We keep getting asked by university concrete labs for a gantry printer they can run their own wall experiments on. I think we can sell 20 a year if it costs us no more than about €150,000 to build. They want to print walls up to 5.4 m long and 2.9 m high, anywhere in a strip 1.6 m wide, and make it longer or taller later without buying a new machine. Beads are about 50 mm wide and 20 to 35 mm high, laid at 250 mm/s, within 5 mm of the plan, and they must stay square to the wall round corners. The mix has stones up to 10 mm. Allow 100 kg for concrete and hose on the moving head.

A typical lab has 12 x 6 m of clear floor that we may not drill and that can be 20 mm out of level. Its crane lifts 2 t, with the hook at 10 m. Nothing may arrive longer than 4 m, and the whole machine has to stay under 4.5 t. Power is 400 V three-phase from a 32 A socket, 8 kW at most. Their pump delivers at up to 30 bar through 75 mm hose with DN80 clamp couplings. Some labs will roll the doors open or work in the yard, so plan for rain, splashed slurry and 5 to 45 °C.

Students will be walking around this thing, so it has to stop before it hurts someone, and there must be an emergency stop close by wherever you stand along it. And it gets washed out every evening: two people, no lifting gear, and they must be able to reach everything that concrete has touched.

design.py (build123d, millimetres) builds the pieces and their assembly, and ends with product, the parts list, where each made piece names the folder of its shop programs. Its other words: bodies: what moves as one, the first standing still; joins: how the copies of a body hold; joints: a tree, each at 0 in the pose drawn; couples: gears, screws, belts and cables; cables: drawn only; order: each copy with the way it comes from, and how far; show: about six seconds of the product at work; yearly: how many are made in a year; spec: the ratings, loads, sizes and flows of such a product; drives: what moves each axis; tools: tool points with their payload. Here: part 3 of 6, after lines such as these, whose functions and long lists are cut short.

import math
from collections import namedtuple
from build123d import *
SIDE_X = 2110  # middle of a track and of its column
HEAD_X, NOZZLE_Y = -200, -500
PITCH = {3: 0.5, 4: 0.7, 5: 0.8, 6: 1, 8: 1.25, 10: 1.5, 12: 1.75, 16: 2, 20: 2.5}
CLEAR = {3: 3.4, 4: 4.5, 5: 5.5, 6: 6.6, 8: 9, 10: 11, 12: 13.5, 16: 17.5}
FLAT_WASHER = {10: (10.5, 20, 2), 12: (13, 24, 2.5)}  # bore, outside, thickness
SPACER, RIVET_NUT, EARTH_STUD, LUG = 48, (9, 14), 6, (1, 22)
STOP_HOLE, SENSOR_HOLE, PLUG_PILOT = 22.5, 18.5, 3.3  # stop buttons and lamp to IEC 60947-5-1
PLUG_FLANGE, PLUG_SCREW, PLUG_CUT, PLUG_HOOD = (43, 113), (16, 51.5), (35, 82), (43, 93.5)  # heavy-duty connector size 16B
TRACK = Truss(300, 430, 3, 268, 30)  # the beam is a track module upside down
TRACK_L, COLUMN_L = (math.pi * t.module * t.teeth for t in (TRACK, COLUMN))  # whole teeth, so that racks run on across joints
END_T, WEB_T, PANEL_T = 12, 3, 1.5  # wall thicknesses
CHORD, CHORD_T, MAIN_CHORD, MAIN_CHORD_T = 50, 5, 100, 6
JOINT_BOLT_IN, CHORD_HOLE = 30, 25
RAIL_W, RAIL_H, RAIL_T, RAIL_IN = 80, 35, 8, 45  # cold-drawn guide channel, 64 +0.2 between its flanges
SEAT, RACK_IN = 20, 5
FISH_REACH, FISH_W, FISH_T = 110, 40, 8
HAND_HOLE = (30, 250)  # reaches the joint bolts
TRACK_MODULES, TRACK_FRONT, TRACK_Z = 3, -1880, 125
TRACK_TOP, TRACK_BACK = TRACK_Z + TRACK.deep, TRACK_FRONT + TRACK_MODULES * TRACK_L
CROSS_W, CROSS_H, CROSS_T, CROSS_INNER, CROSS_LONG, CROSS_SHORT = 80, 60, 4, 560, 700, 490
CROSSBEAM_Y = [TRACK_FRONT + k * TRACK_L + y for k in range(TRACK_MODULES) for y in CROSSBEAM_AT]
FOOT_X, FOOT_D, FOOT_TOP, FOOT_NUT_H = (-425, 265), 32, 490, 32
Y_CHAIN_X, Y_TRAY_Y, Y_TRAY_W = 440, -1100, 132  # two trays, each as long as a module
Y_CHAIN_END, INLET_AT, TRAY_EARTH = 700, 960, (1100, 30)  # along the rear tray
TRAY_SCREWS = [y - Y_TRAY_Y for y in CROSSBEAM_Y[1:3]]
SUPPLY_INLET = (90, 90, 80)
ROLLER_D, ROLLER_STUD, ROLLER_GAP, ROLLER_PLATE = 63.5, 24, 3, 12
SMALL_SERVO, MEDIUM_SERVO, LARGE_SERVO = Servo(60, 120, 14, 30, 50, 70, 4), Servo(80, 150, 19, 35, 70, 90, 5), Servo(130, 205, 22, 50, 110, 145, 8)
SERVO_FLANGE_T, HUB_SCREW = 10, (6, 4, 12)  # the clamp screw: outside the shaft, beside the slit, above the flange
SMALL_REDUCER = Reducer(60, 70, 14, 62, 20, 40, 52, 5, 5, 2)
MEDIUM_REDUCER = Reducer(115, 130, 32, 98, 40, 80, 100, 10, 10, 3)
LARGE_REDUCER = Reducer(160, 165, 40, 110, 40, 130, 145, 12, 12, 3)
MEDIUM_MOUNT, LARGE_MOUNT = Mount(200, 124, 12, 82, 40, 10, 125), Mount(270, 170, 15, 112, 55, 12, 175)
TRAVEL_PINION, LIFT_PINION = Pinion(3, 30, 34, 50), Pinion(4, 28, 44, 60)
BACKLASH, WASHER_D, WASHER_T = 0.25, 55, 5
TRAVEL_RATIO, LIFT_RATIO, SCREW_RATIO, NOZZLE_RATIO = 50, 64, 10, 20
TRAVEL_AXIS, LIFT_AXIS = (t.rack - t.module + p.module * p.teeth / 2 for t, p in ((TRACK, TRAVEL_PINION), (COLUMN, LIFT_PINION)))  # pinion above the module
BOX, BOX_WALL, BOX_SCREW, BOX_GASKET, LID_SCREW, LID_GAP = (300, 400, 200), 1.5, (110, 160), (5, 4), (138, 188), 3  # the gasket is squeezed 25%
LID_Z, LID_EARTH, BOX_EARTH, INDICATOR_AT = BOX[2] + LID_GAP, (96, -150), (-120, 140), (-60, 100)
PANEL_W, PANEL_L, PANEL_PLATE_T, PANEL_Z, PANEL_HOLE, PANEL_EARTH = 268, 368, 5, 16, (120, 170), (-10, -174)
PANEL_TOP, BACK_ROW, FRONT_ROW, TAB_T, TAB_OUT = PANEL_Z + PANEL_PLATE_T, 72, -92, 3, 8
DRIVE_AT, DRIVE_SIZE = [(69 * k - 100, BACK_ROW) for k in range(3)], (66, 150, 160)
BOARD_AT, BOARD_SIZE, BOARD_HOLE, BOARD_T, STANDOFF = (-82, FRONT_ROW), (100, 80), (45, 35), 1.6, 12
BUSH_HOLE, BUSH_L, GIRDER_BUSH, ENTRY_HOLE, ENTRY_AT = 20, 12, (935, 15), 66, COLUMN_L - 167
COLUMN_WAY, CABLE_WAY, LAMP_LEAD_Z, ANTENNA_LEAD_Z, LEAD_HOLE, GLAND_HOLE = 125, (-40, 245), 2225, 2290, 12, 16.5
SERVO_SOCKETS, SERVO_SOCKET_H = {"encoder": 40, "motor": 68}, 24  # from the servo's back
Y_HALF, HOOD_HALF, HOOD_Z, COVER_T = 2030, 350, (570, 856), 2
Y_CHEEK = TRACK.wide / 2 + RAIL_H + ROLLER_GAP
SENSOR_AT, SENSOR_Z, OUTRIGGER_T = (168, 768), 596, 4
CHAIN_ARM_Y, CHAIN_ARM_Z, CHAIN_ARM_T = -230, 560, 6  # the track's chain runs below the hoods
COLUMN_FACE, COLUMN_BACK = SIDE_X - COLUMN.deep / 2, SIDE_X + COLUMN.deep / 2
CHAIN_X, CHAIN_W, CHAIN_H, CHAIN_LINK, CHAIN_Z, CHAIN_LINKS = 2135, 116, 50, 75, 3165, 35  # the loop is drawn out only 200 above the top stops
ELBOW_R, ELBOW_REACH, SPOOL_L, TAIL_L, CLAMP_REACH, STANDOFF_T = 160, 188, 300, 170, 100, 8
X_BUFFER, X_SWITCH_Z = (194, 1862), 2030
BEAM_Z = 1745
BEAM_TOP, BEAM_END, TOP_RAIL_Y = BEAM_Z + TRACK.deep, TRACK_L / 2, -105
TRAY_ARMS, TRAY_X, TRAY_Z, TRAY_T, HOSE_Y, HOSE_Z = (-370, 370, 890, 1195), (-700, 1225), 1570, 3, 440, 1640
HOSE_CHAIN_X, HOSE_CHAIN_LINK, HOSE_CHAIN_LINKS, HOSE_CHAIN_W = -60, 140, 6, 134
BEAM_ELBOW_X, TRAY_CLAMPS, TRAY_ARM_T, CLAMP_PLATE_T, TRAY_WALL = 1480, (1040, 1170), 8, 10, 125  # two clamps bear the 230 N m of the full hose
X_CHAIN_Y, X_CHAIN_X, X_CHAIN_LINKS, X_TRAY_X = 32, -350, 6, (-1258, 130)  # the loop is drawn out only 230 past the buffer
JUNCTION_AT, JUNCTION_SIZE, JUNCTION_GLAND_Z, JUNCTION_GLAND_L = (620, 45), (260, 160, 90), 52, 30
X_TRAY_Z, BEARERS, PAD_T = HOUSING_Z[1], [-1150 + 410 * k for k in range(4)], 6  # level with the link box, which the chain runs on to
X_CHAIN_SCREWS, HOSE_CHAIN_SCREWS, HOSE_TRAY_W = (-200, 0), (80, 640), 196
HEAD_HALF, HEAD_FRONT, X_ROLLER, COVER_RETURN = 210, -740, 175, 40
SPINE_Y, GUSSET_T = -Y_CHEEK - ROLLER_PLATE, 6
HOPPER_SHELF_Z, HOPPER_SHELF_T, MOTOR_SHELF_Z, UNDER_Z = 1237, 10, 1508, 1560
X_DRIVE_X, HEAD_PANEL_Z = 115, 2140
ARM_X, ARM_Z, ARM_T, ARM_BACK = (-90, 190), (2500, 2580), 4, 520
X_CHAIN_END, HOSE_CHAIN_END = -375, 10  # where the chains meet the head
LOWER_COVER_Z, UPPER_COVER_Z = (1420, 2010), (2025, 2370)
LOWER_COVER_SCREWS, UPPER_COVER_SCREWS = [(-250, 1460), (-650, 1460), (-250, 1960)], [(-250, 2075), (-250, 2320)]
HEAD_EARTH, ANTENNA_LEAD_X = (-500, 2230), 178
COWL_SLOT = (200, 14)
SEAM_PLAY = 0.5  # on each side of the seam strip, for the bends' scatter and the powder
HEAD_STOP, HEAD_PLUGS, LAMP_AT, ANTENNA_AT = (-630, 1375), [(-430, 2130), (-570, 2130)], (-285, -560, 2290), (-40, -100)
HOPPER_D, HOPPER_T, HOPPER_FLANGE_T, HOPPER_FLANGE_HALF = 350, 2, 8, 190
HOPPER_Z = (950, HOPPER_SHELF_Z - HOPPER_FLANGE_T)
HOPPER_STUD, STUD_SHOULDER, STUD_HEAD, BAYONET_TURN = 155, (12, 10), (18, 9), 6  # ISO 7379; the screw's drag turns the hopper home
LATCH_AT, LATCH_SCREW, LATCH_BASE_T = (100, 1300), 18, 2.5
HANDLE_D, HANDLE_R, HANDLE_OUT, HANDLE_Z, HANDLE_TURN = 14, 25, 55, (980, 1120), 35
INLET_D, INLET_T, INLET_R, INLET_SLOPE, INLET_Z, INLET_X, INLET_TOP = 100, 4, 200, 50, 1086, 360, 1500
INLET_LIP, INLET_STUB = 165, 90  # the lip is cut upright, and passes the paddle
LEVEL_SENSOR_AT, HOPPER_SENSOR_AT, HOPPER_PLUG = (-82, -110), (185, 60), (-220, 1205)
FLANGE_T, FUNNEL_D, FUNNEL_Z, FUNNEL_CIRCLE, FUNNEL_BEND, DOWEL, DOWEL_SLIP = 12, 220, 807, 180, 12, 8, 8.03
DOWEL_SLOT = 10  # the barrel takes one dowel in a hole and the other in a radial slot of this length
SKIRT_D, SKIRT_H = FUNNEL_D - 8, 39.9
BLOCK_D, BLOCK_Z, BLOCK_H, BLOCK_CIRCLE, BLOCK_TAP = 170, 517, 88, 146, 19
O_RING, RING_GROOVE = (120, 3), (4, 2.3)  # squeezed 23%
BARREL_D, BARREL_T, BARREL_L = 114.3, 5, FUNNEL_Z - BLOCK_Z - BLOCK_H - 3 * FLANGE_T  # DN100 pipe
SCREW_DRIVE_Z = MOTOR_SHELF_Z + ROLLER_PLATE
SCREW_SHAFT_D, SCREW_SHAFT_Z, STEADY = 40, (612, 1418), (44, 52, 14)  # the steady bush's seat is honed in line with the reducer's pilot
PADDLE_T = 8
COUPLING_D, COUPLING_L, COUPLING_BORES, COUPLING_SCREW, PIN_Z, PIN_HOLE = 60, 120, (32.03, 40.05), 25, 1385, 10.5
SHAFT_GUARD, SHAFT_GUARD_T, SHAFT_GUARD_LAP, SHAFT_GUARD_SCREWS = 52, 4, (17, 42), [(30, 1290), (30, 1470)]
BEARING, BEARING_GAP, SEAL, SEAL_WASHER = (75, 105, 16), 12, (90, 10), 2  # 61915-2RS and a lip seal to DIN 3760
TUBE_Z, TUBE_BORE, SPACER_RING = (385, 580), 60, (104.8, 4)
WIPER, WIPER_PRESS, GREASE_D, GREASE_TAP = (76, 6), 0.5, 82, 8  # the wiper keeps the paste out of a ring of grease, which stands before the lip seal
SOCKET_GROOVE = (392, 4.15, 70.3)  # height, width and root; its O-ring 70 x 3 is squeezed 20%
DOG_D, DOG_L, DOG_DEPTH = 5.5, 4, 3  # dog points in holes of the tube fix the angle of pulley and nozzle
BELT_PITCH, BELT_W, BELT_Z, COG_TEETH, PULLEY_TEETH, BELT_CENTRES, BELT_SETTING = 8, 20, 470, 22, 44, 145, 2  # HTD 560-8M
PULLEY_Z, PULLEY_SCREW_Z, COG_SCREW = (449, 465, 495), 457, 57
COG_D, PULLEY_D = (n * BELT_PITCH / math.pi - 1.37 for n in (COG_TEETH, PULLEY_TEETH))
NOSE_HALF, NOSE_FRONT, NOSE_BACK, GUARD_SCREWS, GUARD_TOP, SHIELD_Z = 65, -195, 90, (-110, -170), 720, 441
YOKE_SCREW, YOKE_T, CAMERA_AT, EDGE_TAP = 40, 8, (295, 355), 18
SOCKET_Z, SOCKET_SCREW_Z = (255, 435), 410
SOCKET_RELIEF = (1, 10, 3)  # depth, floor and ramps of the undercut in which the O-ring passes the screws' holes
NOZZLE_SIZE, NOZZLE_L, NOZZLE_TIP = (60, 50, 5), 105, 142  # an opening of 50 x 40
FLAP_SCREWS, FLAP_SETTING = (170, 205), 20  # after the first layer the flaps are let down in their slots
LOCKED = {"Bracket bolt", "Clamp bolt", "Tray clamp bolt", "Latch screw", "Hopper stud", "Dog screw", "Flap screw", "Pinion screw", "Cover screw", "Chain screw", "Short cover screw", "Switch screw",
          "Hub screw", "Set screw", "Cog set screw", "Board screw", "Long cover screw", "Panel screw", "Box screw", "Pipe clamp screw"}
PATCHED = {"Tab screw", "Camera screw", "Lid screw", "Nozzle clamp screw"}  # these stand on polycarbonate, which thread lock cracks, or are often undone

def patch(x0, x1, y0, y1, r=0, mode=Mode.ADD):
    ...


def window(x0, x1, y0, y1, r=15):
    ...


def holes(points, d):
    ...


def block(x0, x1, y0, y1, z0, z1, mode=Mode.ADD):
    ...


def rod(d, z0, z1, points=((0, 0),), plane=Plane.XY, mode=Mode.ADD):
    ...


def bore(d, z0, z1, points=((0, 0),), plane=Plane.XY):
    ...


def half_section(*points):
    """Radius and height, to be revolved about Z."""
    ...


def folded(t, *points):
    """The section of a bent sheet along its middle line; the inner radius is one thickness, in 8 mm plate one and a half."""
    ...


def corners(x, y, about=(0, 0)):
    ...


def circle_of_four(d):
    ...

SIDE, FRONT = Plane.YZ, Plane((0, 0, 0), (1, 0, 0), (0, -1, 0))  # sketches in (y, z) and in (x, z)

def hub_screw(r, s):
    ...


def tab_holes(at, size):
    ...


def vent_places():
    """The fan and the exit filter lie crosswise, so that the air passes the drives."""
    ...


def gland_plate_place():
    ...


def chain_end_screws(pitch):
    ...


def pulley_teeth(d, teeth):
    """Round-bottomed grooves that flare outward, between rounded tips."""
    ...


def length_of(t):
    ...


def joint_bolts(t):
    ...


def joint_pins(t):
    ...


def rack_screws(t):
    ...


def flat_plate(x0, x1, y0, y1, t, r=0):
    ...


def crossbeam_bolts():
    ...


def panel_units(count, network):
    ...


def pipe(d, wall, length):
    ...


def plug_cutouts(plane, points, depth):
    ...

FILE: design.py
def make_junction_pad():
    with BuildPart() as part:
        with BuildSketch():
            RectangleRounded(JUNCTION_SIZE[0], JUNCTION_SIZE[1] + 5 * TAB_OUT, 6)
            holes(tab_holes((0, 0), JUNCTION_SIZE), 5)
        extrude(amount=PAD_T)
    return part.part


# ======== Head carriage
def make_spine():
    m, axis, (x0, x1), arm_top = MEDIUM_MOUNT, (X_DRIVE_X, BEAM_Z - TRAVEL_AXIS), ARM_X, ARM_Z[1] - ARM_T
    with BuildPart() as part:
        with BuildSketch():
            patch(-HEAD_HALF, HEAD_HALF, HOPPER_SHELF_Z, UPPER_COVER_Z[1])
            patch(x0 + ARM_T, x1 - ARM_T, UPPER_COVER_Z[1] - 20, arm_top, ARM_T + 1)
            holes([axis], m.window)
            holes(corners(m.hole_y, m.hole_x, axis), m.screw)
            holes([(side * X_ROLLER, BEAM_Z + RAIL_IN) for side in (-1, 1)], ROLLER_STUD)
            holes(corners(*BOX_SCREW, (0, HEAD_PANEL_Z)), CLEAR[6])
            holes([(ANTENNA_LEAD_X, ANTENNA_LEAD_Z)], BUSH_HOLE)
            window(-85, 85, 1860, 2170, 30)
            window(-160, 10, 1610, 1740, 30)
            window(-25, 125, 2400, 2530, 30)
        extrude(amount=ROLLER_PLATE)
    return part.part


def make_rear_cheek():
    with BuildPart() as part:
        with BuildSketch():
            patch(-HEAD_HALF, HEAD_HALF, UNDER_Z - 10, X_SWITCH_Z - 50, 10)
            holes([(X_DRIVE_X, BEAM_Z - TRAVEL_AXIS)], 120)
            holes([(side * X_ROLLER, BEAM_Z + RAIL_IN) for side in (-1, 1)], ROLLER_STUD)
            window(-150, 10, 1620, 1730, 30)
            window(-120, 120, 1790, 1930, 30)
        extrude(amount=ROLLER_PLATE)
    return part.part


def make_under_plate():
    with BuildPart() as part:
        with BuildSketch():
            patch(-HEAD_HALF, HEAD_HALF, -Y_CHEEK, Y_CHEEK)
            window(-150, 150, -130, 130, 40)
        extrude(amount=8)
    return part.part


def make_under_rib():
    return flat_plate(-Y_CHEEK, Y_CHEEK, UNDER_Z + 8, BEAM_Z - TRACK.rack - 10, 8)


def make_top_roller_plate():
    with BuildPart() as part:
        with BuildSketch():
            patch(-HEAD_HALF, HEAD_HALF, -Y_CHEEK, TOP_RAIL_Y + 42)
            holes([(side * X_ROLLER, TOP_RAIL_Y) for side in (-1, 1)], ROLLER_STUD)
        extrude(amount=ROLLER_PLATE)
    return part.part


def latch_places():
    return [(NOZZLE_Y + end * LATCH_AT[0], LATCH_AT[1]) for end in (-1, 1)]


def make_head_gusset():
    low = HOPPER_SHELF_Z + HOPPER_SHELF_T
    with BuildPart() as part:
        with BuildSketch():
            Polygon((SPINE_Y, low), (NOZZLE_Y - 195, low), (NOZZLE_Y - 195, MOTOR_SHELF_Z + 30), (SPINE_Y - 90, 1750), (SPINE_Y - 90, UPPER_COVER_Z[1] - 6), (SPINE_Y, UPPER_COVER_Z[1] - 6), align=None)
            holes(LOWER_COVER_SCREWS + UPPER_COVER_SCREWS, 6)
            holes([HEAD_STOP], STOP_HOLE)
            holes([(y + side * LATCH_SCREW, z) for y, z in latch_places() for side in (-1, 1)], 5)
        extrude(amount=GUSSET_T)
    return part.part


def make_hopper_shelf():
    """Its slots are the hopper's guard grid."""
    with BuildPart() as part:
        with BuildSketch():
            patch(-HEAD_HALF, HEAD_HALF, -205, SPINE_Y - NOZZLE_Y)
            holes([(0, 0)], STEADY[0])  # H7
            holes(corners(HOPPER_STUD, HOPPER_STUD), 10)
            holes([LEVEL_SENSOR_AT], SENSOR_HOLE)
            holes([HOPPER_SENSOR_AT], 18)
            holes([CABLE_WAY], BUSH_HOLE)
            for k in range(-5, 6):
                with Locations((26 * k, 0)):
                    if abs(k) > 2:
                        SlotOverall(2 * min(math.sqrt(160**2 - (26 * k) ** 2), 85), 11, rotation=90, mode=Mode.SUBTRACT)
        extrude(amount=HOPPER_SHELF_T)
    return part.part


def make_motor_shelf():
    r = MEDIUM_REDUCER
    with BuildPart() as part:
        with BuildSketch():
            patch(GUSSET_T - HEAD_HALF, HEAD_HALF - GUSSET_T, -120, SPINE_Y - NOZZLE_Y)
            holes([(0, 0)], r.pilot)  # H7 for the reducer's pilot
            holes(circle_of_four(r.circle), CLEAR[r.screw])
            window(-150, 150, 135, CABLE_WAY[1] + 20, 30)
        extrude(amount=ROLLER_PLATE)
    return part.part


def shaft_guard(t, inside, back, lap, play, hole):
    """Half of the tube that shuts in the screw's shaft, coupling and cross pin between the two shelves."""
    x, y, low = inside + t / 2, back * (SHAFT_GUARD + t / 2), HOPPER_SHELF_Z + HOPPER_SHELF_T + play
    with BuildPart() as part:
        extrude(Plane.XY.offset(low) * folded(t, (-x, lap), (-x, y), (x, y), (x, lap)), MOTOR_SHELF_Z - play - low, dir=(0, 0, 1))
        bore(hole, -2 * x, 2 * x, SHAFT_GUARD_SCREWS, SIDE)
    return part.part


def make_rear_shaft_guard():
    return shaft_guard(SHAFT_GUARD_T, SHAFT_GUARD, 1, SHAFT_GUARD_LAP[0], 0, 6)


def make_front_shaft_guard():
    return shaft_guard(COVER_T, SHAFT_GUARD + SHAFT_GUARD_T, -1, SHAFT_GUARD_LAP[1], 2, CLEAR[6])


def make_hose_chain_arm():
    t, (x0, x1), (z0, z1) = ARM_T, ARM_X, ARM_Z
    with BuildPart() as part:
        extrude(FRONT.offset(-SPINE_Y + 15) * folded(t, (x0 + t / 2, z0), (x0 + t / 2, z1 - t / 2), (x1 - t / 2, z1 - t / 2), (x1 - t / 2, z0)), ARM_BACK - SPINE_Y + 15, dir=(0, 1, 0))
        bore(SENSOR_HOLE, z1 - t, z1, [ANTENNA_AT])
        bore(CLEAR[6], z1 - t, z1, [(HOSE_CHAIN_END + x, HOSE_Y + y) for x, y in chain_end_screws(HOSE_CHAIN_LINK)])
    return part.part


def make_beam_chain_arm():
    with BuildPart() as part:
        with BuildSketch():
            patch(X_CHAIN_END, ARM_X[1], -CHAIN_W / 2, CHAIN_W / 2, 4)
            holes([(X_CHAIN_END + x, y) for x, y in chain_end_screws(CHAIN_LINK)], CLEAR[6])
        extrude(amount=CHAIN_ARM_T)
    return part.part


def head_cover(heights, screws):
    x, y = HEAD_HALF + COVER_T / 2, HEAD_FRONT + COVER_T / 2
    with BuildPart() as part:
        extrude(Plane.XY.offset(heights[0]) * folded(COVER_T, (-x, HEAD_FRONT + COVER_RETURN), (-x, y), (x, y), (x, SPINE_Y)), heights[1] - heights[0], dir=(0, 0, 1))
        bore(CLEAR[6], 0, 2 * x, screws, SIDE)
    return part.part


def head_side(heights, screws):
    """Welded on and ground flush, as the brake can't fold so deep a U"""
    with BuildPart() as part:
        with BuildSketch():
            patch(HEAD_FRONT + COVER_RETURN, SPINE_Y, *heights)
            holes(screws, CLEAR[6])
        extrude(amount=COVER_T)
    return part.part


def make_lower_head_side():
    return head_side(LOWER_COVER_Z, LOWER_COVER_SCREWS)


def make_upper_head_side():
    with BuildPart() as part:
        add(head_side(UPPER_COVER_Z, UPPER_COVER_SCREWS))
        plug_cutouts(Plane.XY, HEAD_PLUGS, 10)
        bore(GLAND_HOLE, 0, COVER_T, [(LAMP_AT[1], LAMP_LEAD_Z)])
        bore(EARTH_STUD, 0, COVER_T, [HEAD_EARTH])
    return part.part


def make_lower_head_cover():
    return head_cover(LOWER_COVER_Z, LOWER_COVER_SCREWS)


def make_upper_head_cover():
    return head_cover(UPPER_COVER_Z, UPPER_COVER_SCREWS)


def make_seam_strip():
    x, y = HEAD_HALF - SEAM_PLAY - COVER_T / 2, HEAD_FRONT + 1.5 * COVER_T
    with BuildPart() as part:
        extrude(Plane.XY.offset(LOWER_COVER_Z[1] - 15) * folded(COVER_T, (-x, SPINE_Y - 200), (-x, y), (x, y), (x, SPINE_Y - 200)), 50, dir=(0, 0, 1))
    return part.part


def make_head_lid():
    with BuildPart() as part:
        with BuildSketch():
            patch(-HEAD_HALF - COVER_T, HEAD_HALF + COVER_T, HEAD_FRONT, SPINE_Y, 2 * COVER_T)
            window(-130, 130, -660, -460, 20)
        extrude(amount=COVER_T)
    return part.part


def make_vent_cowl():
    y, low = HEAD_FRONT + 25, UPPER_COVER_Z[1] + COVER_T
    with BuildPart() as part:
        extrude(SIDE.offset(-185) * folded(COVER_T, (y, low), (y, low + 70), (SPINE_Y - 30, low + 70), (SPINE_Y - 30, low)), 370, dir=(1, 0, 0))
        block(-COWL_SLOT[0] / 2, COWL_SLOT[0] / 2, y - COVER_T, y + COVER_T, low, low + COWL_SLOT[1], Mode.SUBTRACT)
    return part.part


def make_lamp_bracket():
    with BuildPart() as part:
        with BuildSketch():
            patch(-40, -HEAD_HALF - COVER_T - LAMP_AT[0], -40, 40)
            holes([(0, 0)], STOP_HOLE)
        extrude(amount=OUTRIGGER_T)
    return part.part


# ======== Hopper, screw and nozzle, about the nozzle's axis
def inlet_opening(count=48):
    """Angle round the hopper and height of points on the rim of the inlet's hole."""
    r, wall, slope = INLET_D / 2 + 0.9, (HOPPER_D - HOPPER_T) / 2, math.radians(INLET_SLOPE)
    rim = []
    for a in (2 * math.pi * k / count for k in range(count)):
        turn = math.asin(r * math.cos(a) / wall)
        rim.append((turn, INLET_Z + (wall * math.cos(turn) - HOPPER_D / 2) * math.tan(slope) + r * math.sin(a) / math.cos(slope)))
    return rim


def make_hopper_shell():
    rims = [Wire([Edge.make_spline([Vector(r * math.cos(a), r * math.sin(a), z) for a, z in inlet_opening()], periodic=True, parameters=list(range(49)))]) for r in (HOPPER_D / 2 - 12, HOPPER_D / 2 + 10)]
    with BuildPart() as part:
        with Locations(Pos(0, 0, HOPPER_Z[0]) * Rot(0, 0, 180)):
            add(pipe(HOPPER_D, HOPPER_T, HOPPER_Z[1] - HOPPER_Z[0]))
        add(Solid.make_loft(rims, ruled=True), mode=Mode.SUBTRACT)
    return part.part

def inlet_path():
    """Lip, end of the stub, corner and top of the inlet's middle line, in X and Z."""
    slope = math.radians(INLET_SLOPE)
    return [(x, INLET_Z + (x - HOPPER_D / 2) * math.tan(slope)) for x in (INLET_LIP, INLET_LIP + INLET_STUB * math.cos(slope), INLET_X)] + [(INLET_X, INLET_TOP)]


def make_inlet_stub():
    """Along Z from the middle of its mitred lip."""
    with BuildPart() as part:
        rod(INLET_D, -INLET_D, INLET_STUB)
        bore(INLET_D - 2 * INLET_T, -INLET_D, INLET_STUB)
        split(bisect_by=Plane.XY.rotated((0, INLET_SLOPE, 0)))
    return part.part


def make_hopper_inlet():
    with BuildPart() as part:
        with BuildLine(Plane.XZ):
            FilletPolyline(*inlet_path()[1:], radius=INLET_R)
        with BuildSketch(Plane.XY.offset(INLET_TOP)):
            with Locations((INLET_X, 0)):
                Circle(INLET_D / 2)
                Circle(INLET_D / 2 - INLET_T, mode=Mode.SUBTRACT)
        sweep()
    return part.part


def make_hopper_flange():
    """A bayonet: each stud's head passes a round hole, and its shoulder runs along a slot."""
    r = math.hypot(HOPPER_STUD, HOPPER_STUD)
    with BuildSketch() as keyhole:
        SlotArc(Edge.make_circle(r, start_angle=0, end_angle=BAYONET_TURN), STUD_SHOULDER[0] + 0.3)
        with PolarLocations(r, 1, BAYONET_TURN):
            Circle(STUD_HEAD[0] / 2 + 1)
    with BuildPart() as part:
        with BuildSketch():
            RectangleRounded(2 * HEAD_HALF, 2 * HOPPER_FLANGE_HALF, 40)
            holes([(0, 0)], HOPPER_D - 2 * HOPPER_T)
            with PolarLocations(0, 4, 45):
                add(keyhole.sketch, mode=Mode.SUBTRACT)
        extrude(amount=HOPPER_FLANGE_T)
    return part.part


def make_hopper_handle():
    root, grip = HOPPER_D / 2, HOPPER_D / 2 + HANDLE_OUT
    with BuildPart() as part:
        with BuildLine(Plane.XZ):
            FilletPolyline((root, HANDLE_Z[0]), (grip, HANDLE_Z[0]), (grip, HANDLE_Z[1]), (root, HANDLE_Z[1]), radius=HANDLE_R)
        with BuildSketch(SIDE.offset(root)):
            with Locations((0, HANDLE_Z[0])):
                Circle(HANDLE_D / 2)
        sweep()
    return part.part


def funnel_line():
    """The middle of the funnel's wall, as radius and height."""
    r, z = (HOPPER_D - HOPPER_T) / 2, FUNNEL_Z + HOPPER_T / 2
    return [(BARREL_D / 2 - BARREL_T, z), (70, z), (r, HOPPER_Z[0] - 18), (r, HOPPER_Z[0])]


def make_funnel():
    with BuildPart() as part:
        with BuildSketch(Plane.XZ):
            with BuildLine():
                FilletPolyline(*funnel_line(), radius=FUNNEL_BEND)
            trace(line_width=HOPPER_T)
        revolve(axis=Axis.Z)
    return part.part


def make_funnel_skirt():
    return pipe(SKIRT_D, HOPPER_T, SKIRT_H)


def dowel_places():
    return [(side * FUNNEL_CIRCLE / 2, 0) for side in (-1, 1)]


def flange(d, circle, hole, dowel=0, dowels=2):
    with BuildPart() as part:
        with BuildSketch():
            Circle(d / 2)
            holes([(0, 0)], BARREL_D - 2 * BARREL_T)
            holes(circle_of_four(circle), hole)
            if dowel:
                holes(dowel_places()[:dowels], dowel)
        extrude(amount=FLANGE_T)
    return part.part


def make_funnel_flange():
    return flange(FUNNEL_D, FUNNEL_CIRCLE, 10, DOWEL)


def ring_groove(top):
    (w, deep), r = RING_GROOVE, sum(O_RING) / 2
    revolve(half_section((r - w / 2, top), (r - w / 2, top - deep), (r + w / 2, top - deep), (r + w / 2, top)), Axis.Z, mode=Mode.SUBTRACT)


def barrel_top_blank():
    return flange(FUNNEL_D, FUNNEL_CIRCLE, CLEAR[10], DOWEL_SLIP, 1)


def make_barrel_top_flange():
    with BuildPart() as part:
        add(barrel_top_blank())
        ring_groove(FLANGE_T)
        with BuildSketch():
            with Locations(dowel_places()[1]):
                SlotOverall(DOWEL_SLOT, DOWEL_SLIP)
        extrude(amount=FLANGE_T, mode=Mode.SUBTRACT)
    return part.part


def make_barrel_foot_flange():
    return flange(BLOCK_D, BLOCK_CIRCLE, CLEAR[8])


def make_barrel():
    return pipe(BARREL_D, BARREL_T, BARREL_L)


def make_plug_tab():
    with BuildPart() as part:
        with BuildSketch():
            patch(-25, 25, HOPPER_PLUG[0] - 25, 10 - HOPPER_D / 2)
            holes([(0, 0)], HOPPER_D + 0.2)
            holes([(0, HOPPER_PLUG[0])], STOP_HOLE)
        extrude(amount=WEB_T)
    return part.part


def make_screw_shaft():
    with BuildPart() as part:
        rod(SCREW_SHAFT_D, *SCREW_SHAFT_Z)
        bore(PIN_HOLE, -30, 30, [(0, PIN_Z)], FRONT)
    return part.part


def make_paddle():
    """Sweeps the funnel's wall"""
    root = SCREW_SHAFT_D / 2
    with BuildPart() as part:
        with BuildSketch():
            Polygon((root, 860), (95, 860), (158, 935), (158, 985), (root, 985), align=None)
            Polygon((root + 22, 884), (84, 884), (134, 943), (134, 961), (root + 22, 961), align=None, mode=Mode.SUBTRACT)
        extrude(amount=PADDLE_T)
    return part.part


def coupling_bore():
    """Radius and depth below the reducer's shoulder."""
    (upper, lower), step = (d / 2 for d in COUPLING_BORES), COUPLING_L / 2
    return [(upper + 1, 0), (upper, 1), (upper, step), (lower, step), (lower, COUPLING_L - 1), (lower + 1, COUPLING_L)]


def make_screw_coupling():
    """From the reducer's shoulder down."""
    r, outside = MEDIUM_REDUCER, COUPLING_D / 2
    with BuildPart() as part:
        revolve(half_section(*coupling_bore(), (outside - 1, COUPLING_L), (outside, COUPLING_L - 1), (outside, 1), (outside - 1, 0)), Axis.Z)
        block(0, r.shaft / 2 + r.key_h + 0.3, -r.key / 2, r.key / 2, 0, COUPLING_L, Mode.SUBTRACT)
        bore(8, -COUPLING_D, 0, [(0, COUPLING_SCREW)], SIDE)
        bore(PIN_HOLE, -COUPLING_D, COUPLING_D, [(0, SCREW_DRIVE_Z - r.nose - PIN_Z)], FRONT)
    return part.part


def block_heights():
    """Where the bearings' seat, the seal's seat, the ring of grease and the wiper's seat end."""
    bearings, wiper = 2 * BEARING[2] + BEARING_GAP + SEAL_WASHER + 0.3, TUBE_Z[1] - BLOCK_Z - WIPER_PRESS + WIPER[1]
    return bearings, bearings + SEAL[1], wiper - WIPER[1] + 2, wiper


def block_bore():
    """Radius and height of the bearing block's bore, from below; the outer rings slide into their H7 seat."""
    (bearings, seal, grease, wiper), seat = block_heights(), BEARING[1] / 2 + 0.01
    return [(seat + 1, 0), (seat, 1), (seat, bearings), (SEAL[0] / 2 + 1, bearings), (SEAL[0] / 2, bearings + 1), (SEAL[0] / 2, seal), (GREASE_D / 2, seal), (GREASE_D / 2, grease),
            (WIPER[0] / 2, grease), (WIPER[0] / 2, wiper), (TUBE_BORE / 2, wiper), (TUBE_BORE / 2, wiper + 3), (BARREL_D / 2 - BARREL_T, BLOCK_H)]


def grease_height():
    return sum(block_heights()[1:3]) / 2


def make_bearing_block():
    r = BLOCK_D / 2
    with BuildPart() as part:
        revolve(half_section(*block_bore(), (r - 1, BLOCK_H), (r, BLOCK_H - 1), (r, 1), (r - 1, 0)), Axis.Z)
        for low in (0, BLOCK_H - BLOCK_TAP):  # the nozzle plate and the barrel have their own screws
            bore(8, low, low + BLOCK_TAP, circle_of_four(BLOCK_CIRCLE))
        bore(6, -r, GREASE_TAP - r, [(0, grease_height())], SIDE)
        bore(6 - PITCH[6], -r, 0, [(0, grease_height())], SIDE)
        ring_groove(BLOCK_H)
    return part.part


def make_bearing_spacer():
    return pipe(*SPACER_RING, BEARING_GAP)


def make_seal_washer():
    """Backs the lip seal against the concrete's pressure."""
    return pipe(BEARING[1] - 0.4, 9, SEAL_WASHER)


def tube_outline():
    """Radius and height of the nozzle tube's outside, from below; the bearing seats are k6."""
    slip, seat, (z0, z1), collar = BEARING[0] / 2 - 0.025, BEARING[0] / 2 + 0.006, TUBE_Z, BLOCK_Z + BEARING[2]
    return [(slip - 1, z0), (slip, z0 + 1), (slip, BLOCK_Z - 1), (seat, BLOCK_Z + 0.5), (seat, collar), (41, collar), (41, collar + BEARING_GAP), (seat, collar + BEARING_GAP), (seat, z1 - 2), (seat - 1, z1)]


def make_nozzle_tube():
    (z, wide, d), r, drill = SOCKET_GROOVE, BEARING[0] / 2, DOG_D + 0.1
    with BuildPart() as dimple:
        revolve(half_section((0, -0.3 * drill), (drill / 2, 0), (drill / 2, DOG_DEPTH), (0, DOG_DEPTH)), Axis.Z)
    with BuildPart() as part:
        revolve(half_section(*tube_outline(), (TUBE_BORE / 2, TUBE_Z[1]), (TUBE_BORE / 2, TUBE_Z[0])), Axis.Z)
        revolve(half_section((d / 2, z), (r, z), (r, z + wide), (d / 2, z + wide)), Axis.Z, mode=Mode.SUBTRACT)
        with Locations(*[Pos(side * (r - DOG_DEPTH), 0, z) * Rot(0, side * 90, 0) for side in (-1, 1) for z in (SOCKET_SCREW_Z, PULLEY_SCREW_Z)]):
            add(dimple.part, mode=Mode.SUBTRACT)
    return part.part


def pulley_outline(d):
    z0, z1, z2 = PULLEY_Z
    return [(49, z0), (50, z0 + 1), (50, z1), (d / 2, z1), (d / 2, z2), (42, z2), (42, BLOCK_Z)]


def make_nozzle_pulley():
    r, z0 = BEARING[0] / 2, PULLEY_Z[0]
    with BuildPart() as part:
        extrude(Plane.XY.offset(z0) * pulley_teeth(PULLEY_D, PULLEY_TEETH), BLOCK_Z - z0)
        revolve(half_section(*pulley_outline(PULLEY_D + 2), (r + 1, BLOCK_Z), (r, BLOCK_Z - 1), (r, z0 + 1), (r + 1, z0)), Axis.Z, mode=Mode.INTERSECT)
        bore(8, -60, 60, [(0, PULLEY_SCREW_Z)], SIDE)
    return part.part


def make_nozzle_plate():
    r = SMALL_REDUCER
    with BuildPart() as part:
        with BuildSketch() as face:
            patch(-NOSE_HALF, NOSE_HALF, NOSE_FRONT, 0)
            patch(-BLOCK_D / 2, BLOCK_D / 2, -BLOCK_D / 2, NOSE_BACK)
            fillet(face.vertices(), 6)
            holes([(0, 0)], BEARING[1] - 8)  # holds the lower bearing's outer ring
            with Locations(*circle_of_four(BLOCK_CIRCLE)):
                SlotCenterToCenter(2 * BELT_SETTING, CLEAR[8], rotation=90, mode=Mode.SUBTRACT)  # the plate slides to tension the belt
            holes([(0, -BELT_CENTRES)], r.pilot)
            holes([(x, y - BELT_CENTRES) for x, y in circle_of_four(r.circle)], CLEAR[r.screw])
        extrude(amount=FLANGE_T)
        for side in (-1, 1):
            bore(6, side * (NOSE_HALF - EDGE_TAP), side * NOSE_HALF, [(y, FLANGE_T / 2) for y in GUARD_SCREWS], SIDE)
        bore(6, -NOSE_BACK, EDGE_TAP - NOSE_BACK, [(side * YOKE_SCREW, FLANGE_T / 2) for side in (-1, 1)], FRONT)
    return part.part


def make_motor_guard():
    x, y, low = NOSE_HALF + COVER_T / 2, NOSE_FRONT - 3, BLOCK_Z - FLANGE_T - 8
    with BuildPart() as part:
        extrude(Plane.XY.offset(low) * folded(COVER_T, (-x, -95), (-x, y), (x, y), (x, -95)), GUARD_TOP - low, dir=(0, 0, 1))
        bore(CLEAR[6], -2 * x, 2 * x, [(y, BLOCK_Z - FLANGE_T / 2) for y in GUARD_SCREWS], SIDE)
        bore(22, 0, 2 * x, [(-BELT_CENTRES, BLOCK_Z + SMALL_REDUCER.length + SMALL_SERVO.length - z) for z in SERVO_SOCKETS.values()], SIDE)
    return part.part


def make_guard_lid():
    with BuildPart() as part:
        with BuildSketch():
            patch(-105, 105, NOSE_FRONT - 10, -65, 25)
        extrude(amount=COVER_T)
    return part.part


def make_belt_shield():
    x, low, top = NOSE_HALF + 1.5 * COVER_T, SHIELD_Z + COVER_T / 2, BLOCK_Z + 8
    with BuildPart() as part:
        extrude(FRONT.offset(7 - NOSE_FRONT) * folded(COVER_T, (-x, top), (-x, low), (x, low), (x, top)), 77 - NOSE_FRONT, dir=(0, 1, 0))
        block(-2 * x, 2 * x, -95, 80, BLOCK_Z - FLANGE_T - 1, top, Mode.SUBTRACT)
        bore(BEARING[0] + 6, SHIELD_Z, SHIELD_Z + COVER_T)
        bore(CLEAR[6], -2 * x, 2 * x, [(y, BLOCK_Z - FLANGE_T / 2) for y in GUARD_SCREWS], SIDE)
    return part.part


def make_shield_front():
    return flat_plate(-NOSE_HALF - 2 * COVER_T, NOSE_HALF + 2 * COVER_T, SHIELD_Z, BLOCK_Z + 8, COVER_T, 2 * COVER_T)


def make_camera_yoke():
    z, (x, low) = BLOCK_Z - FLANGE_T / 2, CAMERA_AT
    with BuildPart() as part:
        with BuildSketch():
            add(folded(40, (-x, low), (-95, z), (95, z), (x, low)))
            with Locations((-x, low), (x, low)):
                Circle(56)
            holes([(-x, low), (x, low), (-YOKE_SCREW, z), (YOKE_SCREW, z)], CLEAR[6])
        extrude(amount=YOKE_T)
    return part.part


def socket_outline():
    z0, z1 = SOCKET_Z
    return [(43, z0), (50, z0 + 25), (50, z0 + 80), (60, z0 + 90), (60, z1 - 1), (59, z1)]


def socket_bore():
    """From the top down."""
    r = BEARING[0] / 2 + 0.05
    return [(r + 1.2, SOCKET_Z[1]), (r, SOCKET_Z[1] - 3), (r, TUBE_Z[0]), (TUBE_BORE / 2, TUBE_Z[0]), (24, TUBE_Z[0] - 60), (24, SOCKET_Z[0])]


def socket_relief():
    """From the top down."""
    (deep, floor, ramp), r = SOCKET_RELIEF, socket_bore()[1][0]
    top, low = SOCKET_SCREW_Z + floor / 2, SOCKET_SCREW_Z - floor / 2
    return [(r, top + ramp), (r + deep, top), (r + deep, low), (r, low - ramp)]


def make_nozzle_socket():
    with BuildPart() as part:
        revolve(half_section(*socket_outline(), *socket_bore()), Axis.Z)
        revolve(half_section(*socket_relief()), Axis.Z, mode=Mode.SUBTRACT)
        bore(8, -70, 70, [(0, SOCKET_SCREW_Z)], SIDE)
    return part.part


def make_nozzle():
    w, h, wall = NOZZLE_SIZE
    with BuildPart() as part:
        with BuildSketch(Plane.XY.offset(SOCKET_Z[0])):
            RectangleRounded(w, h, 2 * wall)
            RectangleRounded(w - 2 * wall, h - 2 * wall, wall, mode=Mode.SUBTRACT)
        extrude(amount=-NOZZLE_L)
        bore(5, -w, w, [(0, z) for z in FLAP_SCREWS], SIDE)
    return part.part


def make_smoothing_flap():
    with BuildPart() as part:
        with BuildSketch() as face:
            Polygon((-30, 240), (30, 240), (60, 190), (60, NOZZLE_TIP), (-60, NOZZLE_TIP), (-60, 190), align=None)
            fillet(face.vertices(), 6)
            with Locations(*[(0, z + FLAP_SETTING / 2) for z in FLAP_SCREWS]):
                SlotCenterToCenter(FLAP_SETTING, CLEAR[5], rotation=90, mode=Mode.SUBTRACT)
        extrude(amount=WEB_T)
    return part.part


# ======== Where each copy sits, what joins it, and the order of assembly
places, bodies, joins, joints, couples, drives, servos, panels, earths = {}, {"tracks": []}, [], [], [], [], {}, {}, {}
X, Y, Z = Vector(1, 0, 0), Vector(0, 1, 0), Vector(0, 0, 1)


def at(point, z_dir, x_dir=None):
    return Plane(origin=point, x_dir=x_dir, z_dir=z_dir).location


def on_x(x):
    """A plate drawn in (y, z), from x toward +X."""
    return SIDE.offset(x).location


def on_y(y):
    """A plate drawn in (x, z), from y toward -Y."""
    return FRONT.offset(-y).location


def turned(frame, way):
    return (frame * Pos(way)).position - frame.position


def listed(vector):
    return [round(v, 4) for v in vector]


def full_name(piece):
    return piece + ", thread lock" * (piece in LOCKED) + ", nylon patch" * (piece in PATCHED)


def join(kind, these, those):
    joins.extend([a, b, kind] for a in these for b in those)


def join_pairs(kind, these, those):
    joins.extend([a, b, kind] for a, b in zip(these, those))


class Unit:
    """What is built up together. Places and moves are given in its frame; a move leads from a piece's place outward."""

    def __init__(self, name, frame=Pos(), body="tracks"):
        self.name, self.frame, self.body, self.steps = name, frame, body, []

    def within(self, frame=Pos(), body=None):
        """The same unit, seen from another frame or for another body."""
        view = Unit(self.name, self.frame * frame, body or self.body)
        view.steps = self.steps
        return view

    def sub(self, name, frame=Pos(), body=None):
        return Unit(f"{self.name}, {name}" if self.name else name, self.frame * frame, body or self.body)

    def place(self, piece, spots, body=None):
        known = places.setdefault(full_name(piece), [])
        names = [f"{full_name(piece)}-{len(known) + k + 1}" for k in range(len(spots))]
        known += [self.frame * spot for spot in spots]
        bodies.setdefault(body or self.body, []).extend(names)
        return names

    def step(self, names, *moves, **more):
        ways = [turned(self.frame, move) for move in moves]
        how = {"path": [listed(w) for w in ways]} if len(ways) > 1 else {"from": listed(ways[0].normalized()), "travel": round(ways[0].length, 1)} if ways else {}
        self.steps.append({"put": list(names), **how, **more})
        return names

    def put(self, piece, spots, *moves):
        return self.step(self.place(piece, spots), *moves)

    def offer(self, piece, spots, pull, *moves):
        """Each copy comes in along its own axis."""
        names, batches = self.place(piece, spots), {}
        for name, spot in zip(names, spots):
            batches.setdefault(tuple(listed(turned(spot, Z * pull))), []).append(name)
        for way, batch in batches.items():
            self.step(batch, Vector(way), *moves)
        return names

    def fit(self, unit, *moves, **more):
        self.steps.append({"group": unit.name, "steps": unit.steps})
        self.step(["@" + unit.name], *moves, **more)

    def hinge(self, name, on, moves, frame=Pos(), way=Z, **more):
        frame = self.frame * frame
        joints.append({"name": name, "type": "hinge", "on": on, "moves": moves, "at": listed(frame.position), "axis": listed(turned(frame, way)), **more})


def over(points, z=0, down=False):
    return [Pos(u, v, z) * Rot(180 * down, 0, 0) for u, v in points]


def facing_y(points, y, end):
    return [at((x, y, z), Y * end, X * -end) for x, z in points]


def facing_x(points, x, side):
    return [at((x, y, z), X * side, Y * side) for y, z in points]


def build_truss(parent, name, t, frame, panel, entry=False, pinned=False):
    u, kind, length, w = parent.sub(name, frame), "Track" if t is TRACK else "Column", length_of(t), t.wide / 2
    middle, rack_y = Pos(0, (CHORD + t.deep - MAIN_CHORD) / 2), w - RACK_IN - t.rack / 2
    light = u.put(f"{kind} light chord", [Pos(length, w, 0) * Rot(0, 0, 180), Pos(0, -w, 0)])
    back = u.put("Track cross lattice" if t is TRACK else "Column back lattice", [Pos()], -Z * 100)
    ends = u.put(f"{kind} end plate", [on_x(0)], -X * 100) + u.put(f"{kind} end plate", [on_x(length - END_T)], X * 100)
    main = u.put(f"{kind} main chord", [Pos(0, w, t.deep) * Rot(180, 0, 0), Pos(length, -w, t.deep) * Rot(0, 180, 0)], Z * 200)
    sides = u.put(f"{kind} side lattice", [on_y(w) * middle], Y * 100) + u.put(f"{kind} side lattice", [on_y(WEB_T - w) * middle], -Y * 100)
    top = u.put("Track cross lattice", [Pos(0, 0, t.deep - WEB_T)], Z * 100) if t is TRACK else u.put("Column face", [Pos(0, 0, t.deep - COVER_T)], Z * 100)
    rails = u.offer(f"{kind} rail", [at((0, side * w, t.deep - RAIL_IN), Y * side, X) for side in (1, -1)], 100)
    seat = u.put(f"{kind} rack seat", [Pos(0, rack_y - (t.rack + SEAT) / 2, t.deep)], Z * 100)
    panels = u.put("Column entry panel" if entry else panel, [on_y(w + PANEL_T)], Y * 100) + u.put(panel, [on_y(-w)], -Y * 100)
    join("weld", ends, light + main)  # MAG fillets in a jig; lattices and panels are stitched
    if t is TRACK:
        join("weld", ends, rails)  # on the ears' inner side only, so that the module's end stays flat
    join("weld", back, light)
    join("weld", top, main)
    join("weld", seat, main[:1])
    for pair in ((sides, light), (sides, main), (rails, main), (panels, sides)):
        join_pairs("weld", *pair)
    if panel == "Beam panel":
        beam = u.within(frame.inverse())
        join("weld", beam.put("Track rail", [Pos(-BEAM_END, TOP_RAIL_Y, BEAM_TOP)], Z * 100), light[:1])
        bearers = beam.put("Tray bearer", [on_x(x - 4) for x in BEARERS], Z * 100)
        join("weld", bearers + beam.put("Junction pad", [Pos(*JUNCTION_AT, BEAM_TOP)], Z * 100), light[1:])
        join("weld", bearers, beam.put("Beam chain tray", [Pos(0, X_CHAIN_Y, X_TRAY_Z)], Z * 100))
        arms, wall = beam.put("Tray arm", [on_x(x - TRAY_ARM_T / 2) for x in TRAY_ARMS], Y * 200), HOSE_Y - CLAMP_REACH - TRAY_T
        backing = beam.put("Clamp plate", [on_y(wall)], Y * 300)
        hose_tray = beam.put("Hose tray", [Pos(0, wall + HOSE_TRAY_W / 2, TRAY_Z)], Y * 300)
        join("weld", arms, light[1:] + main[1:] + sides[1:] + hose_tray)  # a prop's foot stands between two stitches of the rail
        join("weld", backing, arms[-2:] + hose_tray)
    if pinned:
        join("press", ends[1:], u.offer("Joint pin", facing_x(joint_pins(t), length, 1), 60))
    if entry:
        join("press", panels[:1], u.offer("Harness bush", facing_y([(ENTRY_AT, COLUMN_BACK - CHAIN_X)], w + PANEL_T, 1), 50))
    u.put(f"{kind} rack", [Pos(0, rack_y, t.deep)], Z * 100)
    u.offer(f"{kind} rack screw", facing_y([(x, t.deep + SEAT / 2) for x in rack_screws(t)], rack_y + t.rack / 2, 1), 100)
    return u


def inside_truss(u, t, piece, spots, pull, along=0):
    """Fasteners that reach their place through a hand hole or an opening of the lattice."""
    out = Z * (t.deep + 150) * (1 if t is TRACK else -1)
    for side in (-1, 1):
        if mine := [s for s in spots if s.position.Y * side > 0]:
            first = turned(mine[0], Z * pull)
            u.put(piece, mine, first, X * along - Y * (mine[0].position.Y + first.Y), out)


def bolt_modules(u, t):
    """The joint at X = 0."""
    w, fish = t.wide / 2, [(-FISH_REACH, CHORD_HOLE), (FISH_REACH, CHORD_HOLE)]
    inside_truss(u, t, "Joint bolt", facing_x(joint_bolts(t), -END_T, -1), 80)
    inside_truss(u, t, "M16 nut", facing_x(joint_bolts(t), END_T, 1), 60)
    for side in (-1, 1):
        u.offer("Fishplate", facing_y([(0, CHORD_HOLE)], side * w, side), 100)
        u.offer("Bracket bolt", facing_y(fish, side * (w + FISH_T), side), 100)
        inside_truss(u, t, "M12 nut", facing_y(fish, side * (w - CHORD_T), -side), 40)


def fit_guide_bearings(u, piece, spots, *moves):
    u.offer(piece, spots, -45, *moves)
    u.offer("Guide bearing nut", [s * Pos(0, 0, ROLLER_PLATE) for s in spots], 40, *moves)


def fit_stop_button(u, spot, t):
    u = u.within(spot)
    u.step(u.place("Stop button collar", [Pos()]) + u.place("Stop button", [Pos()]), Z * 100)
    u.put("Stop contact block", [Pos(0, 0, -t) * Rot(180, 0, 0)], -Z * (20 - t))


def fit_through(u, piece, spot, t, nut="M18 nut", pull=60, *moves):
    u.offer(piece, [spot], pull)
    u.offer(nut, [spot * Pos(0, 0, -t) * Rot(180, 0, 0)], pull, *moves)


def fit_rivet_nuts(u, sheet, spots):
    join("crimp", sheet, u.offer("Rivet nut", spots, 50))  # they are upset behind the wall with a pulling tool


def fit_earth(u, name, sheet, spot, t):
    """The frame's Z leads from the stud's head through the sheet, its Y along the lug."""
    u = u.within(spot)
    join("press", sheet, u.put("Earth stud", [Pos()], -Z * 50))
    u.put("Earth lug", [Pos(0, 0, t)], Z * 50)
    u.put("M6 nut", [Pos(0, 0, t + LUG[0])], Z * 50)
    earths[name] = u.within(Pos(0, LUG[1], t + 3.2))


def fit_chain_end(u, spot, t, piece="Chain end"):
    u.offer(piece, [spot], 60)
    screws = chain_end_screws(CHAIN_LINK if piece == "Chain end" else HOSE_CHAIN_LINK)
    u.offer("Chain screw" if t < CHAIN_ARM_T else "Cover screw", [spot * s for s in over(screws, -t, True)], 100)


def fit_sockets(u, spots):
    sockets = u.offer("Harness socket", spots, 100)
    u.offer("Socket screw", [spot * s for spot in spots for s in over(corners(*PLUG_SCREW), 4)], 100)
    return list(zip(sockets, spots))


def plug_in(u, sockets, used):
    for (socket, spot), plugged in zip(sockets, used):
        join("snap", [socket], u.offer("Harness plug" if plugged else "Socket cap", [spot], 40))


GEARMOTORS = {"Travel": ("Medium", MEDIUM_SERVO, MEDIUM_REDUCER, TRAVEL_RATIO), "Lift": ("Large", LARGE_SERVO, LARGE_REDUCER, LIFT_RATIO),
              "Screw": ("Large", LARGE_SERVO, MEDIUM_REDUCER, SCREW_RATIO), "Nozzle": ("Small", SMALL_SERVO, SMALL_REDUCER, NOZZLE_RATIO)}


def build_gearmotor(parent, name, kind, frame, output, phase=0):
    """Reducer and servo; the frame's Z is the output shaft. output names both its body and its joint."""
    size, s, r, ratio = GEARMOTORS[kind]
    u, rotor, back = parent.sub(name + " drive", frame), name + " rotor", Pos(0, 0, -r.length) * Rot(0, 0, -90 * (name == "X"))
    servos[name] = u.within(back), s
    gears = u.place(f"{kind} reducer", [Pos()]) + u.place(f"{kind} reducer output", [Rot(0, 0, phase)], output) + u.place(f"{kind} reducer input", [Pos()], rotor)
    u.step(gears)
    u.motor = u.step(u.place(f"{size} servo stator", [back]) + u.place(f"{size} servo rotor", [back], rotor), -Z * 100)
    join("clamp", gears[2:], u.motor[1:])
    u.within(body=rotor).offer("Hub screw", facing_y([hub_screw(r, s)], HUB_SCREW[1], 1), s.flange)
    u.offer(f"{size} servo screw", over(circle_of_four(s.circle), -r.length - SERVO_FLANGE_T, True), s.length + 50)
    u.hinge(rotor, u.body, rotor)
    couples.append({"follows": rotor, "drive": output, "ratio": ratio, "between": [gears[2], gears[1]], "unit": True})
    return u


def mount_gearmotor(parent, u, frame, size, m, r, travel):
    u.put(f"{size} drive plate", [Pos()], Z * 150)
    u.offer(f"{size} reducer screw", over(circle_of_four(r.circle), m.t), 150)
    parent.fit(u, turned(frame, -Z * travel))
    parent.within(frame).offer(f"M{m.screw} washer", over(corners(m.hole_x, m.hole_y), 0, True), travel)
    parent.within(frame).offer(f"{size} plate screw", over(corners(m.hole_x, m.hole_y), -FLAT_WASHER[m.screw][2], True), travel)


def build_rack_drive(parent, name, axis, frame, module, rack_copy, travel):
    """A servo with its pinion in step with the rack. Gives back how to fit the pinion, which goes on last."""
    lift = axis == "Z"
    kind, size, p, r, m = ("Lift", "Large", LIFT_PINION, LARGE_REDUCER, LARGE_MOUNT) if lift else ("Travel", "Medium", TRAVEL_PINION, MEDIUM_REDUCER, MEDIUM_MOUNT)
    own, radius, wheel = parent.frame * frame, p.module * p.teeth / 2, name + " pinion"
    seen = own.inverse() * module
    to_rack, along = turned(seen, -Z), turned(seen, X)
    past = (seen.inverse().position.X % (math.pi * p.module)) / radius
    tooth = to_rack * math.cos(past) - along * math.sin(past)
    phase = math.degrees(math.atan2(tooth.Y, tooth.X))
    u = build_gearmotor(parent, name, kind, frame, wheel, phase)
    mount_gearmotor(parent, u, frame, size, m, r, travel)
    u.hinge(wheel, u.body, wheel)
    drives.append({"joint": axis, "by": u.motor, **RATINGS[axis]})
    rolling = -math.degrees({"X": X, "Y": Y, "Z": Z}[axis].dot(turned(own, Z.cross(to_rack))) / radius)

    def fit_pinion(unit, *moves):
        view = unit.within(unit.frame.inverse() * own * Rot(0, 0, phase), wheel)
        moves = [turned(Rot(0, 0, -phase), move) for move in moves]
        copy = view.put(f"{kind} pinion", [Pos()], *moves)
        view.put("Pinion washer", [Pos(0, 0, r.shaft_l + 1)], *moves)
        view.put("Pinion screw", [Pos(0, 0, r.shaft_l + 1 + WASHER_T)], *moves)
        couples.append({"follows": wheel, "drive": axis, "ratio": round(rolling, 6), "between": copy + [rack_copy]})

    return fit_pinion


def build_panel(parent, frame, kind, screw, t, *moves):
    """The box is built up and shut on the bench, and then screwed on from behind, through a plate of t."""
    u, head = parent.sub("box", frame), kind == "Head"
    panels[parent.name.split(", ")[-1]] = u
    box, inside, top = u.put("Panel box", [Pos()]), u.sub("panel", Pos(0, 0, PANEL_Z)), PANEL_PLATE_T
    plate = inside.put("Drive panel", [Pos()])
    join("press", plate, inside.put("Board standoff", over(corners(*BOARD_HOLE, BOARD_AT)), -Z * 50))
    fit_earth(inside, (u.name, "panel"), plate, Pos(*PANEL_EARTH) * Rot(0, 0, -90), top)
    inside.put("Carriage board", over([BOARD_AT], STANDOFF), Z * 50)
    inside.offer("Board screw", over(corners(*BOARD_HOLE, BOARD_AT), STANDOFF + BOARD_T), 50)
    for piece, spots, size in panel_units(len(DRIVE_AT) if head else 1, head):
        inside.put(piece, over(spots, top), Z * 200)
        inside.offer("Tab screw", over([h for spot in spots for h in tab_holes(spot, size)], top + TAB_T), 200)
    u.fit(inside, Z * 250)
    u.offer("Panel screw", over(corners(*PANEL_HOLE), PANEL_TOP), 250)
    fit_earth(u, (u.name, "box"), box, facing_x([BOX_EARTH], BOX[0] / 2, -1)[0], BOX_WALL)
    for piece, spot in zip(("Filter fan", "Exit filter", f"{kind} gland plate"), vent_places() + [gland_plate_place()]):
        join("snap", box, u.offer(piece, [spot], 60))
    lid = u.sub("lid", Pos(0, 0, LID_Z))
    sheet = lid.put("Box lid", [Pos()])
    join("glue", sheet, lid.put("Box gasket", [Pos()], -Z * 50))
    fit_earth(lid, (u.name, "lid"), sheet, Pos(*LID_EARTH, BOX_WALL) * Rot(0, 180, 0), BOX_WALL)
    fit_through(lid, "Humidity indicator", Pos(*INDICATOR_AT, BOX_WALL), BOX_WALL)
    u.fit(lid, Z * 100)
    u.offer("Lid screw", over(corners(*LID_SCREW), LID_Z + BOX_WALL), 100)
    parent.fit(u, *moves)
    parent.within(frame).offer(screw, over(corners(*BOX_SCREW), -t, True), 100)


# Torque or force of one drive at its axis, from the servo's rating, the gearing and 94% efficiency; Y and Z have one on each side
RATINGS = {"Y": {"rated": 2500, "peak": 5500, "speed": 280, "brake": True}, "X": {"rated": 2500, "peak": 5500, "speed": 280, "brake": True},
           "Z": {"rated": 10000, "peak": 16000, "speed": 50, "brake": True}, "E": {"rated": 89, "peak": 200, "speed": 900, "brake": True}, "U": {"rated": 45, "peak": 100, "speed": 360}}
SIDES = {"left": -1, "right": 1}
site = Unit("")


def side_frame(side):
    """+X points away from the work; the left side is the right one turned half round."""
    return Rot(0, 0, 90 - 90 * side)


def lay_track(name, side):
    u, start = site.within(side_frame(side) * Pos(SIDE_X, 0, 0)), min(side * TRACK_FRONT, side * TRACK_BACK)
    rows, under = [side * y for y in CROSSBEAM_Y], TRACK_Z - CROSS_H
    feet = [(x, y) for y in rows for x in FOOT_X]
    u.put("Foot", over(feet), Z * 600)
    u.put("Levelling nut", [s * Rot(0, 0, 20) for s in over(feet, under, True)], Z * 600)
    for k, y in enumerate(rows, 1):
        beam = u.sub(f"{name} crossbeam {k}", Pos(0, y, TRACK_Z - CROSS_H / 2))
        tube = beam.put("Long crossbeam" if side > 0 else "Short crossbeam", [Pos()])
        join("weld", tube, beam.put("Crossbeam sleeve", over(crossbeam_bolts(), -CROSS_H / 2), -Z * 100))
        if side < 0:
            fit_rivet_nuts(beam, tube, [Pos(Y_CHAIN_X, 0, CROSS_H / 2)])
        u.fit(beam, Z * 600)
    u.put("Lock nut", [s * Rot(0, 0, 90) for s in over(feet, TRACK_Z)], Z * 600)
    modules = [at((0, start + k * TRACK_L, TRACK_Z), Z, Y) for k in range(TRACK_MODULES)]
    for k, frame in enumerate(modules):
        u.fit(build_truss(u, f"{name} track module {k + 1}", TRACK, frame, "Track panel", pinned=k < TRACK_MODULES - 1), *[Y * 30] * (k > 0), Z * 700)
        if k:
            bolt_modules(u.within(frame), TRACK)
        for y in [y - frame.position.Y for y in rows if 0 < y - frame.position.Y < TRACK_L]:
            pair, bay = [(y, v * (TRACK.wide / 2 - CHORD_HOLE)) for v in (-1, 1)], (TRACK_L - 2 * HAND_HOLE[1]) / 10
            inside_truss(u.within(frame), TRACK, "Crossbeam bolt", over(pair, CHORD_T), 100, HAND_HOLE[1] + bay * round((y - HAND_HOLE[1]) / bay) - y)
            u.within(frame).put("M12 nut", over(pair, -CROSS_H, True), -Z * 25, X * 100)
    return u, modules


def lay_chain_trays():
    front, rear = (at((-SIDE_X - Y_CHAIN_X, Y_TRAY_Y + k * TRACK_L, TRACK_Z), Z, Y) for k in range(2))
    site.put("Track chain tray", [front], Z * 500)
    u = site.sub("rear chain tray", rear)
    fit_earth(u, "tray", u.put("Track chain tray", [Pos()]), Pos(*TRAY_EARTH) * Rot(0, 0, 90), TRAY_T)
    fit_chain_end(u, Pos(Y_CHAIN_END, 0, TRAY_T), TRAY_T)
    box = fit_box(u, "Supply inlet", SUPPLY_INLET, Pos(INLET_AT, 0, TRAY_T) * Rot(0, 0, 90), "Box screw")
    box.offer("M5 nut", over(tab_holes((0, 0), SUPPLY_INLET), -TRAY_T, True), 50)
    site.fit(u, Z * 500)
    site.offer("Cover screw", [frame * s for frame in (front, rear) for s in over([(x, 0) for x in TRAY_SCREWS], TRAY_T)], 100)


def fit_box(u, piece, size, spot, screw):
    view = u.within(spot)
    view.put(piece, [Pos()], Z * 200)
    view.offer(screw, over(tab_holes((0, 0), size), TAB_T), 200)
    return view
